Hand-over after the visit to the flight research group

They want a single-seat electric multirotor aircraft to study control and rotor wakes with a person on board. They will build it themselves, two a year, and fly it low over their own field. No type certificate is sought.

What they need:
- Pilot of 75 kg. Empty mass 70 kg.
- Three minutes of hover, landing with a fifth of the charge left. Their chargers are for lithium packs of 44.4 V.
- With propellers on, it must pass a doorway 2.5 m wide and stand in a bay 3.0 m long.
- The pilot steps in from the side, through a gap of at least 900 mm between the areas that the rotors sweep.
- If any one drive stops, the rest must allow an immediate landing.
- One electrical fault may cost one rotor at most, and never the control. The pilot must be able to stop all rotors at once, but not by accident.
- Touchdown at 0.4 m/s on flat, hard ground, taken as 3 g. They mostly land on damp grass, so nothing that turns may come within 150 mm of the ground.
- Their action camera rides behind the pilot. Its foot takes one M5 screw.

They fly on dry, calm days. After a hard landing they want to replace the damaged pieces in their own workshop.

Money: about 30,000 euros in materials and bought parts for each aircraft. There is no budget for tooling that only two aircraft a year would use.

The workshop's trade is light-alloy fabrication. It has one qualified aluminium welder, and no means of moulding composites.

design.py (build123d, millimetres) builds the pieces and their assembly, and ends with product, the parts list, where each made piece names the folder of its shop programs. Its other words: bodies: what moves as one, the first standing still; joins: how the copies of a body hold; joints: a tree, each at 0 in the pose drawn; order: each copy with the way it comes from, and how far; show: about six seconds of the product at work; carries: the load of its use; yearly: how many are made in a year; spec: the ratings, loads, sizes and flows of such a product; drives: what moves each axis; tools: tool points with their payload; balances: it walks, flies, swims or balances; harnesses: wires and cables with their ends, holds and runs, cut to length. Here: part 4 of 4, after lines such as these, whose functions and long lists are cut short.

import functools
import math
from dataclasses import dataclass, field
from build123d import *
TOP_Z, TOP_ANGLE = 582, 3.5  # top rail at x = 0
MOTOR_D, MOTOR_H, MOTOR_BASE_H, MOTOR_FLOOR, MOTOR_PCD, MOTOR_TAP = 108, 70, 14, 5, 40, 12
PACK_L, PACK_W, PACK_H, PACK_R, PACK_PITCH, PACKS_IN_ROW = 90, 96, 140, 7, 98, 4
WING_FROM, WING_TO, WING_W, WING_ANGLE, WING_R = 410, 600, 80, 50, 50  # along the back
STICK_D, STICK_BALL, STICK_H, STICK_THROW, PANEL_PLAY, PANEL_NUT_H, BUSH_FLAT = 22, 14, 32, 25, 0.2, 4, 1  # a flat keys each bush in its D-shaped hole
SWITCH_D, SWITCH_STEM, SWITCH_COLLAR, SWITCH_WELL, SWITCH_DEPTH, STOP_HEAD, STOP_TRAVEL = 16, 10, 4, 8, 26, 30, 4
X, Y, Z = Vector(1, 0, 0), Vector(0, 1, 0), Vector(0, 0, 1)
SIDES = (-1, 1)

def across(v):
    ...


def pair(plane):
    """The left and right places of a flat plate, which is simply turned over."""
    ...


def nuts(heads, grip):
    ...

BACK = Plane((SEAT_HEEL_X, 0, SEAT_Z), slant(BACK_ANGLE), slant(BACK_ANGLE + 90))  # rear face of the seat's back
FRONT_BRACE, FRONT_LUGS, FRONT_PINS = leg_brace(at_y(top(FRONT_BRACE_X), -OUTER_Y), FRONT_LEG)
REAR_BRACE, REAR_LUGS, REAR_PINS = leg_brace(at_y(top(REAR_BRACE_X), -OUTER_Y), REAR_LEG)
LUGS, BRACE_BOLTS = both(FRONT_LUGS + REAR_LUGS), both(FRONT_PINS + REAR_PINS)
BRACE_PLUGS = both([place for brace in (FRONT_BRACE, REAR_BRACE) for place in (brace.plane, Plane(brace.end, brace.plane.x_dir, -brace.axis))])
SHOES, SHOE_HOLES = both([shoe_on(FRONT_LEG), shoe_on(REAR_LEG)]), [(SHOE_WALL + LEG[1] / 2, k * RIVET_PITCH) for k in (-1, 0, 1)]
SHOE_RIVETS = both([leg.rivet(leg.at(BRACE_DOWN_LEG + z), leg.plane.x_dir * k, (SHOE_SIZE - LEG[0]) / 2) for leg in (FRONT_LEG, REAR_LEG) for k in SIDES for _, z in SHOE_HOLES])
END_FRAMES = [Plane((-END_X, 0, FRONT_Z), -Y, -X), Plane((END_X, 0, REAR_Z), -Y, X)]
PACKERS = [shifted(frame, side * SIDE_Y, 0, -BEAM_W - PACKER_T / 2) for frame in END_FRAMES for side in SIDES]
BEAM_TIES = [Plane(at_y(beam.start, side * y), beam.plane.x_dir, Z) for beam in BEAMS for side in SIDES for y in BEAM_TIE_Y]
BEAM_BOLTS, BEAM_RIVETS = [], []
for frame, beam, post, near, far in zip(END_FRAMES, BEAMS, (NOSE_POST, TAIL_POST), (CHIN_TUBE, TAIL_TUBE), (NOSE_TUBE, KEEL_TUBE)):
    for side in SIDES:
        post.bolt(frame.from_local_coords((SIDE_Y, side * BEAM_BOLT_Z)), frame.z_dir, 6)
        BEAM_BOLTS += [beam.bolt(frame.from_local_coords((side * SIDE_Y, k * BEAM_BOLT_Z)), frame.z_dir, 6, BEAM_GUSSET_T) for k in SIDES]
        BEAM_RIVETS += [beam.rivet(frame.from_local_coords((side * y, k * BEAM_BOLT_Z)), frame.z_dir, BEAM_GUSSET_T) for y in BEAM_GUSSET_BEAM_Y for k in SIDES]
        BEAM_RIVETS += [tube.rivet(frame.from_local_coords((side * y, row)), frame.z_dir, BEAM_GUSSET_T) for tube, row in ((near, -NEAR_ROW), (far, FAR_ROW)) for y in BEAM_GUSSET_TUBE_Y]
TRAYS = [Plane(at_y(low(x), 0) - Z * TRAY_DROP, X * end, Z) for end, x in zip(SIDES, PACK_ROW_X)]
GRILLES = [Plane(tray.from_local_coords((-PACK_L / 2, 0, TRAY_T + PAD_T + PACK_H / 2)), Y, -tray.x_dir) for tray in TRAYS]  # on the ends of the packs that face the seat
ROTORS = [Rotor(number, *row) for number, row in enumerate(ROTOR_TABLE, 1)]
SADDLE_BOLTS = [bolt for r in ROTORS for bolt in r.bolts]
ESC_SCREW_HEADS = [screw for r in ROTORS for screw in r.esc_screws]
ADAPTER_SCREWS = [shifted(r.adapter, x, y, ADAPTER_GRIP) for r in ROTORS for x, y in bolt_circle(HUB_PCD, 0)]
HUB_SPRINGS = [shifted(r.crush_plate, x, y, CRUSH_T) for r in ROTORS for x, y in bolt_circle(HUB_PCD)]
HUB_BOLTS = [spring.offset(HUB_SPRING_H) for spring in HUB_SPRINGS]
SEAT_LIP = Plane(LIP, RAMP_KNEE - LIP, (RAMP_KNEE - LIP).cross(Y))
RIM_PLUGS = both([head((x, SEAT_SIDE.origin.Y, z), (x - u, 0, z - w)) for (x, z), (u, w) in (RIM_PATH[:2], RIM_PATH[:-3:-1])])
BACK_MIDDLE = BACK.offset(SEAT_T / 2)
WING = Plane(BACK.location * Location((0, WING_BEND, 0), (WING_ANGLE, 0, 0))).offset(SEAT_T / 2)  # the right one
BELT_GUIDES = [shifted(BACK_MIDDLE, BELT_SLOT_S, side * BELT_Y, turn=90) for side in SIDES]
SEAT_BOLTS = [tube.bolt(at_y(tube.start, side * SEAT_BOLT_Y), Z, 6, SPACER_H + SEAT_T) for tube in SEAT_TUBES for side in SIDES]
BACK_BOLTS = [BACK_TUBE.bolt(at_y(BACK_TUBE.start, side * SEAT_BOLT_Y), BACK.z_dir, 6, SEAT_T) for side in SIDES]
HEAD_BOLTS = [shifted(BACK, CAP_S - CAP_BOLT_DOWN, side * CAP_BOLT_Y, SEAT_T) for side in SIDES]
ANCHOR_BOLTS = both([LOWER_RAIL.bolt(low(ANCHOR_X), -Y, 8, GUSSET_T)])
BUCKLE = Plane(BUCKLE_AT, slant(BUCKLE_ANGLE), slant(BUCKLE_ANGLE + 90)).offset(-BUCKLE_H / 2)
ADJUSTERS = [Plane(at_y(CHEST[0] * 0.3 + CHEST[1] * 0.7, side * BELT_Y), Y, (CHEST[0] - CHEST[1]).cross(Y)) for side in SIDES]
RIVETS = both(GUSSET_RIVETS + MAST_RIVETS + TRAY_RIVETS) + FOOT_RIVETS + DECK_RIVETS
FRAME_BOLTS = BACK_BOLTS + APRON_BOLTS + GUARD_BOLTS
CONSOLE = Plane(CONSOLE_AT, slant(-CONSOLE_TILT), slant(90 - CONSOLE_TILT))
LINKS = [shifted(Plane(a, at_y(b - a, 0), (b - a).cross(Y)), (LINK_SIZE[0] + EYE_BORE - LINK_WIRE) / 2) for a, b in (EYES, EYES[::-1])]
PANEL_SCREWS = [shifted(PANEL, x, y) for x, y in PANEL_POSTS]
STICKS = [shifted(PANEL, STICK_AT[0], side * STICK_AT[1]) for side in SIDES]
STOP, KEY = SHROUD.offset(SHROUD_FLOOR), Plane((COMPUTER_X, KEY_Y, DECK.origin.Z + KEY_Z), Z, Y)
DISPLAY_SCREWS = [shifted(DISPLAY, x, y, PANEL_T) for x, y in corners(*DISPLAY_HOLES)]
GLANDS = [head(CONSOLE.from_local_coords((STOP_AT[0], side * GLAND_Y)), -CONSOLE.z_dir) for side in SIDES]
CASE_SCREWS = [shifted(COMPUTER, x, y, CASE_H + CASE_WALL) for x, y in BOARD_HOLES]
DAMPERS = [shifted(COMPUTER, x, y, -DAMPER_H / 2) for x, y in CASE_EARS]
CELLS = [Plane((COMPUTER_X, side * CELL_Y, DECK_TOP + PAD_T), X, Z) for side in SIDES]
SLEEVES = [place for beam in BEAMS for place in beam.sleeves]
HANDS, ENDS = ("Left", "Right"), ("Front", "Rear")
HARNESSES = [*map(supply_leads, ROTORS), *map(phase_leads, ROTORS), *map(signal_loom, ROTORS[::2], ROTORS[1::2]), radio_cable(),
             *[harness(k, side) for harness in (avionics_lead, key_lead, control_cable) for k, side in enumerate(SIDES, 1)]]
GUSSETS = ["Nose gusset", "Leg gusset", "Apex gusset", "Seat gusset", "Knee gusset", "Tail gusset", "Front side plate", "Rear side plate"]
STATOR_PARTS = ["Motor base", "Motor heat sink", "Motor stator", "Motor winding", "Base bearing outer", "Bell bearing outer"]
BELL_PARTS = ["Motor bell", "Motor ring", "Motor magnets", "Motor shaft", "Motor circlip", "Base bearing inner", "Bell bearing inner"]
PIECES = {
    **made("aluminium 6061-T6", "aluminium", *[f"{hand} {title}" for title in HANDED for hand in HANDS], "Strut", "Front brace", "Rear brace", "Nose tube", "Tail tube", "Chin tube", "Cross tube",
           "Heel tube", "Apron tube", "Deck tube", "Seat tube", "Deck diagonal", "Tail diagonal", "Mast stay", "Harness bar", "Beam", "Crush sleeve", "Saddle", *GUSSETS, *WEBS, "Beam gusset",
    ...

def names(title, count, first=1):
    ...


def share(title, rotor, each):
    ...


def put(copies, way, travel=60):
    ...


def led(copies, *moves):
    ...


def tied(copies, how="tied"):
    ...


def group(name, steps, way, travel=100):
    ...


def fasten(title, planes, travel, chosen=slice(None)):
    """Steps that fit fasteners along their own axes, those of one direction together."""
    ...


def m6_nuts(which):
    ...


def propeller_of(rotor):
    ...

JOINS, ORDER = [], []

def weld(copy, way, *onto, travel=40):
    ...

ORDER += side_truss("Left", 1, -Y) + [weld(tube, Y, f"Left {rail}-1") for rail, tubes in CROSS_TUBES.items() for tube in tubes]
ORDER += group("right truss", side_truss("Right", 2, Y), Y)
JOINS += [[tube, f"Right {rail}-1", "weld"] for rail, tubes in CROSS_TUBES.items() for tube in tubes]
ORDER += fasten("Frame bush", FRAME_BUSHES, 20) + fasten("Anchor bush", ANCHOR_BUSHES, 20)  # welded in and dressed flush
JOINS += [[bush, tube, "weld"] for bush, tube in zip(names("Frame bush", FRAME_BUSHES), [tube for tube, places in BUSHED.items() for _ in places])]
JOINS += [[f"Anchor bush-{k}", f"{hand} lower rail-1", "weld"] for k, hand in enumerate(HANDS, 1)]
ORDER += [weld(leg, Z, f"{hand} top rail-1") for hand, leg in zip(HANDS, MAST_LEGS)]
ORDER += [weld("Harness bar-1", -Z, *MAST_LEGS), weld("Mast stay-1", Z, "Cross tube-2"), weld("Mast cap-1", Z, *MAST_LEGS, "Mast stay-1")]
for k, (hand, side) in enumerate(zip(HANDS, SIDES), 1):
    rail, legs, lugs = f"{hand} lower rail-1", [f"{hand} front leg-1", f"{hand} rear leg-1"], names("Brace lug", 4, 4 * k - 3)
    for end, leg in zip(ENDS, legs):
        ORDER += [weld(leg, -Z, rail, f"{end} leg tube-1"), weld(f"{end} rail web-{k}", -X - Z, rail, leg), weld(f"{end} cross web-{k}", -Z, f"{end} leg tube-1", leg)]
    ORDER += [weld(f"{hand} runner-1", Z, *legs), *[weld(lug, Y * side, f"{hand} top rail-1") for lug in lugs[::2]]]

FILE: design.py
for n, shoe in enumerate(SHOES, 1):  # welded on the bench, so that the leg keeps its temper
    ORDER += group(f"shoe {n}", [put(f"Brace shoe-{n}", Z), weld(f"Brace lug-{2 * n}", Z, f"Brace shoe-{n}")], -shoe.y_dir, 40)
ORDER += fasten("Shoe rivet", SHOE_RIVETS, 15)
ORDER += [put([f"{hand} mast gusset-1", *[f"{title}-{k}" for title in GUSSETS]], Y * side) for k, (hand, side) in enumerate(zip(HANDS, SIDES), 1)]
ORDER += [put(names("Battery tray", TRAYS), -Z), put(["Heel plate-1", "Avionics deck-1"], Z), *fasten("Rivet", RIVETS, 15)]
for n, (brace, out) in enumerate([("Front brace-1", FRONT_LUGS[0].y_dir), ("Rear brace-1", REAR_LUGS[0].y_dir), ("Front brace-2", across(FRONT_LUGS[0].y_dir)), ("Rear brace-2", across(REAR_LUGS[0].y_dir))]):
    up = (BRACE_PLUGS[2 * n].origin - BRACE_PLUGS[2 * n + 1].origin).normalized()
    ORDER += group(f"brace {n + 1}", [put(brace, out), put(f"Brace plug-{2 * n + 1}", up, 40), put(f"Brace plug-{2 * n + 2}", -up, 40)], out, 60)
ORDER += fasten("Brace bolt", BRACE_BOLTS, 32) + m6_nuts("brace")

# Beams
ORDER += fasten("Beam packer", PACKERS, 60) + fasten("Beam", END_FRAMES, 60) + fasten("Crush sleeve", SLEEVES, 45) + [put(names("Beam gusset", 2), -X), put(names("Beam gusset", 2, 3), X)]
ORDER += fasten("Beam bolt", BEAM_BOLTS, 85) + m6_nuts("beam") + fasten("Beam rivet", BEAM_RIVETS, 15)

# Motors on their saddles, and speed controllers
for r in ROTORS:
    up = r.saddle.z_dir
    motor = [f"{title}-{r.number}" for title in STATOR_PARTS + BELL_PARTS]
    ORDER += group(f"{r.name} motor", [put(f"Saddle-{r.number}", up), put(motor, up), put(share("Motor screw", r, 4), -up)], up)
ORDER += fasten("Saddle bolt", SADDLE_BOLTS, 70) + m6_nuts("saddle")
ORDER += [put([f"Controller case-{r.number}", f"Controller power stage-{r.number}"], -Y * r.side, 40) for r in ROTORS] + fasten("Controller screw", ESC_SCREW_HEADS, 15)
ORDER += [tied(names("Beam tie", BEAM_TIES))]
JOINS += [[band, f"Beam-{1 + (place.origin.X > 0)}", "tie"] for band, place in zip(names("Beam tie", BEAM_TIES), BEAM_TIES)]

# Flight computer
ORDER += [put(names("Damper rubber", DAMPERS), Z, 20), put("Computer case-1", Z), put("Flight board-1", Z), put("Computer cover-1", Z), *fasten("Cover screw", CASE_SCREWS, 30)]
JOINS += [[damper, other, "snap"] for damper in names("Damper rubber", DAMPERS) for other in ("Avionics deck-1", "Computer case-1")]
ORDER += [put(names("Avionics pad", CELLS), Z), put(names("Avionics pack", CELLS), Z), tied(names("Avionics strap", CELLS)), put("Telemetry radio-1", X), tied(names("Radio tie", 2))]
ORDER += [put(["Key switch-1", "Arming key-1"], Y), put("Switch nut-4", -Y, 30)]
JOINS += [[f"Avionics strap-{k}", other, "tie"] for k in (1, 2) for other in (f"Avionics pack-{k}", "Avionics deck-1")] + [[pad, "Avionics deck-1", "glue"] for pad in names("Avionics pad", CELLS)]
JOINS += [[f"Radio tie-{k}", other, "tie"] for k in (1, 2) for other in ("Telemetry radio-1", "Nose tube-1")]

# Camera, seat and harness
ORDER += [put(["Camera foot-1", "Camera-1", "Camera lens-1"], Z), put("Camera screw-1", Z, 20), put("Nut M5-1", -Z, 10)]
JOINS += [["Camera lens-1", "Camera-1", "glue"]]
ORDER += [put(f"Belt anchor-{k}", -Y * side, 20) for k, side in enumerate(SIDES, 1)] + fasten("Anchor bolt", ANCHOR_BOLTS, 45) + fasten("Nut M8", nuts(ANCHOR_BOLTS, 0), 15)
SEAT_STEPS = [put("Seat pan-1", Z)] + [step for k, side in enumerate(SIDES, 1) for step in (weld(f"Seat side-{k}", Y * side, "Seat pan-1"), weld(f"Seat rim-{k}", Z, f"Seat side-{k}"))]
SEAT_STEPS += [*fasten("Rim plug", RIM_PLUGS, 15), put("Seat edging-1", -SEAT_LIP.x_dir, 20)]
SEAT_STEPS += [put(f"Head rest edging-{k}", place.x_dir + place.y_dir, 30) for k, place in enumerate(pair(BACK_MIDDLE), 1)]
SEAT_STEPS += [put(f"Wing edging-{k}", place.y_dir, WING_W) for k, place in enumerate(pair(WING), 1)] + fasten("Belt guide", BELT_GUIDES, 15)
JOINS += [[guide, "Seat pan-1", "snap"] for guide in names("Belt guide", BELT_GUIDES)]
JOINS += [[plug, f"Seat rim-{1 + (place.origin.Y > 0)}", "press"] for plug, place in zip(names("Rim plug", RIM_PLUGS), RIM_PLUGS)]
ORDER += [put(names("Seat spacer", SEAT_BOLTS), Z), *group("seat", SEAT_STEPS, Z, 300), *fasten("Seat bolt", SEAT_BOLTS, 50), put(names("Frame bolt", 2), BACK.z_dir)]
ORDER += fasten("Head rest bolt", HEAD_BOLTS, 20) + m6_nuts("seat")
ORDER += [led([nut], BACK.z_dir * -12, Y * side * 150) for nut, side in zip(m6_nuts("head rest")[0]["put"], SIDES)]
ORDER += [put("Seat cushion-1", Z), put("Back cushion-1", BACK.z_dir)]
SHOULDER_BELTS = [f"{hand} shoulder belt-1" for hand in HANDS]
ORDER += [tied([*SHOULDER_BELTS, *names("Lap belt", 2)], "threaded"), put("Belt buckle-1", BUCKLE.z_dir), *fasten("Belt adjuster", ADJUSTERS, 20)]
JOINS += [[pad, "Seat pan-1", "glue"] for pad in ("Seat cushion-1", "Back cushion-1", "Seat edging-1", *names("Head rest edging", 2), *names("Wing edging", 2))]

UP = CONSOLE.z_dir
ORDER += [put("Console-1", UP), tied(["Lanyard-1", *names("Lanyard ring", LINKS)], "opened"), *fasten("Gland", GLANDS, 15), put(names("Gland nut", GLANDS), UP)]
JOINS += [["Lanyard ring-1", "Console-1", "linked"], ["Lanyard ring-2", "Belt adjuster-1", "linked"]]
ORDER += group("panel", [put("Console panel-1", UP), put("Display-1", -UP), *fasten("Display screw", DISPLAY_SCREWS, 10), *[put([f"Stick body-{k}", f"Stick lever-{k}"], UP) for k in (1, 2)],
                         put(["Warning lamp-1", "Armed lamp-1"], UP), put("Stop guard-1", UP), put(["Stop switch-1", "Stop button-1"], UP), put(names("Stick nut", 2) + names("Switch nut", 3), -UP)], UP)
ORDER += fasten("Panel screw", PANEL_SCREWS, 15)

# Flight packs, which stay in their trays to be charged, and last of all the propellers
ORDER += [put(names("Tray pad", TRAYS), Z)]
for r in ROTORS:  # the rear packs come up behind the seat
    pack = [f"{title}-{r.number}" for title in ("Flight pack", "Pack socket", "Pack fuse", "Pack switch")]
    ORDER += [put(pack, Z, 200) if r.end < 0 else led(pack, Z * 25, X * -122, Z * -240)]
for k, place in enumerate(GRILLES, 1):
    ORDER += [{"group": f"grille {k}", "steps": [put(f"Pack grille-{k}", place.z_dir), put(f"Grille pad-{k}", -place.z_dir)]}, led([f"@grille {k}"], Z * 21, place.z_dir * 20, Z * -200)]
    JOINS += [[f"Grille pad-{k}", f"Pack grille-{k}", "glue"]] + [[strap, f"Pack grille-{k}", "tie"] for strap in names("Pack strap", 2 * PACKS_IN_ROW, 2 * PACKS_IN_ROW * (k - 1) + 1)]
ORDER += [tied(names("Pack strap", 2 * len(ROTORS))), put("Pack guard-1", Z, 200), *fasten("Frame bolt", FRAME_BOLTS, 40, slice(len(BACK_BOLTS), None)), *m6_nuts("guard")]
JOINS += [[f"Pack {part}-{r.number}", f"Flight pack-{r.number}", "glue"] for r in ROTORS for part in ("socket", "fuse", "switch")]
JOINS += [[f"Tray pad-{k}", f"Battery tray-{k}", "glue"] for k in (1, 2)]
JOINS += [[strap, other, "tie"] for r in ROTORS for strap in share("Pack strap", r, 2) for other in (f"Flight pack-{r.number}", f"Battery tray-{1 + (r.end > 0)}")]
ORDER += fasten("Propeller adapter", [r.adapter for r in ROTORS], 20) + fasten("Adapter screw", ADAPTER_SCREWS, 55)
ORDER += [put([propeller_of(r) for r in ROTORS if r.deck == deck], Z * deck, 40) for deck in SIDES]
ORDER += fasten("Crush plate", [r.crush_plate for r in ROTORS], 20) + fasten("Hub spring", HUB_SPRINGS, 10) + fasten("Hub bolt", HUB_BOLTS, 55)

# ================================================================ Ratings
PILOT_KG, EMPTY_KG = 75, 70
LANDING_G = 3  # a touchdown at 0.4 m/s on hard ground
# The loaded craft weighs 1530 N. The rotors of a pair are trimmed to equal power, 4 kW in the hover, so that all packs drain alike, in 3.7 minutes to 80%:
# 4490 rpm and 8.6 N m above, 4800 rpm and 8.1 N m below. Rated torque lifts 1.2 times the weight, full speed 1.5 times.
# With one drive out, the hardest worked need 10.6 N m: enough for a landing at once, not for flying on. A controller loses about 40 W, 22 K in a flight.
THRUST = 368  # N from one rotor in free air
RATED_TORQUE, PEAK_TORQUE, RPM = 10, 15, 5650  # direct drive at 0.064 N m an ampere; the motor's ratings are those that this thrust asks for
CONTROLS = [  # worked by hand: lift and yaw, pitch and roll, stop, arm
    *[{"name": f"{hand} stick", "type": "ball", "on": "airframe", "moves": f"{hand} stick", "at": place.origin, "axis": UP,
       "range": [-STICK_THROW, STICK_THROW], "holds_by": [f"Stick body-{k}", f"Stick lever-{k}"]}
      for k, (hand, place) in enumerate(zip(("left", "right"), STICKS), 1)],
    {"name": "stop", "type": "slide", "on": "airframe", "moves": "stop button", "at": STOP.origin, "axis": -UP, "range": [0, STOP_TRAVEL], "holds_by": ["Stop switch-1", "Stop button-1"]},
    {"name": "arm", "type": "hinge", "on": "airframe", "moves": "key", "at": KEY.origin, "axis": -KEY.z_dir, "range": [-90, 0], "holds_by": ["Key switch-1", "Arming key-1"]},
]


def spin(turns, seconds, faster=lambda r: 0):
    return {"move": {r.name: 360 * (turns + faster(r)) for r in ROTORS}, "seconds": seconds, "steady": True}


product = {
    "name": "Single-seat coaxial octocopter",
    "yearly": 2,
    "pieces": PIECES,
    "bodies": {"airframe": ["Left lower rail-1"],
               **{f"{r.name} rotor": [f"{title}-{r.number}" for title in (*BELL_PARTS, "Propeller adapter", "Crush plate")] + [propeller_of(r), *share("Adapter screw", r, 4), *share("Hub spring", r, 4), *share("Hub bolt", r, 4)]
                  for r in ROTORS},
               "left stick": ["Stick lever-1"], "right stick": ["Stick lever-2"], "stop button": ["Stop button-1"], "key": ["Arming key-1"]},
    "joins": JOINS,
    "joints": [{"name": r.name, "type": "hinge", "on": "airframe", "moves": f"{r.name} rotor", "at": r.stator.offset(MOTOR_H / 2).origin, "axis": Z * r.hand} for r in ROTORS] + CONTROLS,
    "drives": [{"joint": r.name, "by": [f"Motor stator-{r.number}", f"Motor magnets-{r.number}"], "rated": RATED_TORQUE, "peak": PEAK_TORQUE, "speed": 6 * RPM, "brake": False} for r in ROTORS],
    "tools": [{"on": "Seat pan-1", "at": (0, 0, TOP_Z), "payload_kg": PILOT_KG}],
    "balances": True,
    "harnesses": HARNESSES,
    "order": ORDER,
    "show": [spin(0.5, 1), spin(2.5, 1), spin(4.5, 1, lambda r: r.end > 0), spin(7.5, 1), spin(9.5, 1, lambda r: r.hand > 0), spin(13, 1.2)],
    "carries": [{"on": ["Seat cushion-1"], "newtons": round(LANDING_G * PILOT_KG * 9.81)}, {"on": names("Saddle", ROTORS), "newtons": THRUST * len(ROTORS), "way": Z}],
    "spec": {"grams": 1000 * EMPTY_KG, "volts": 44.4},
}
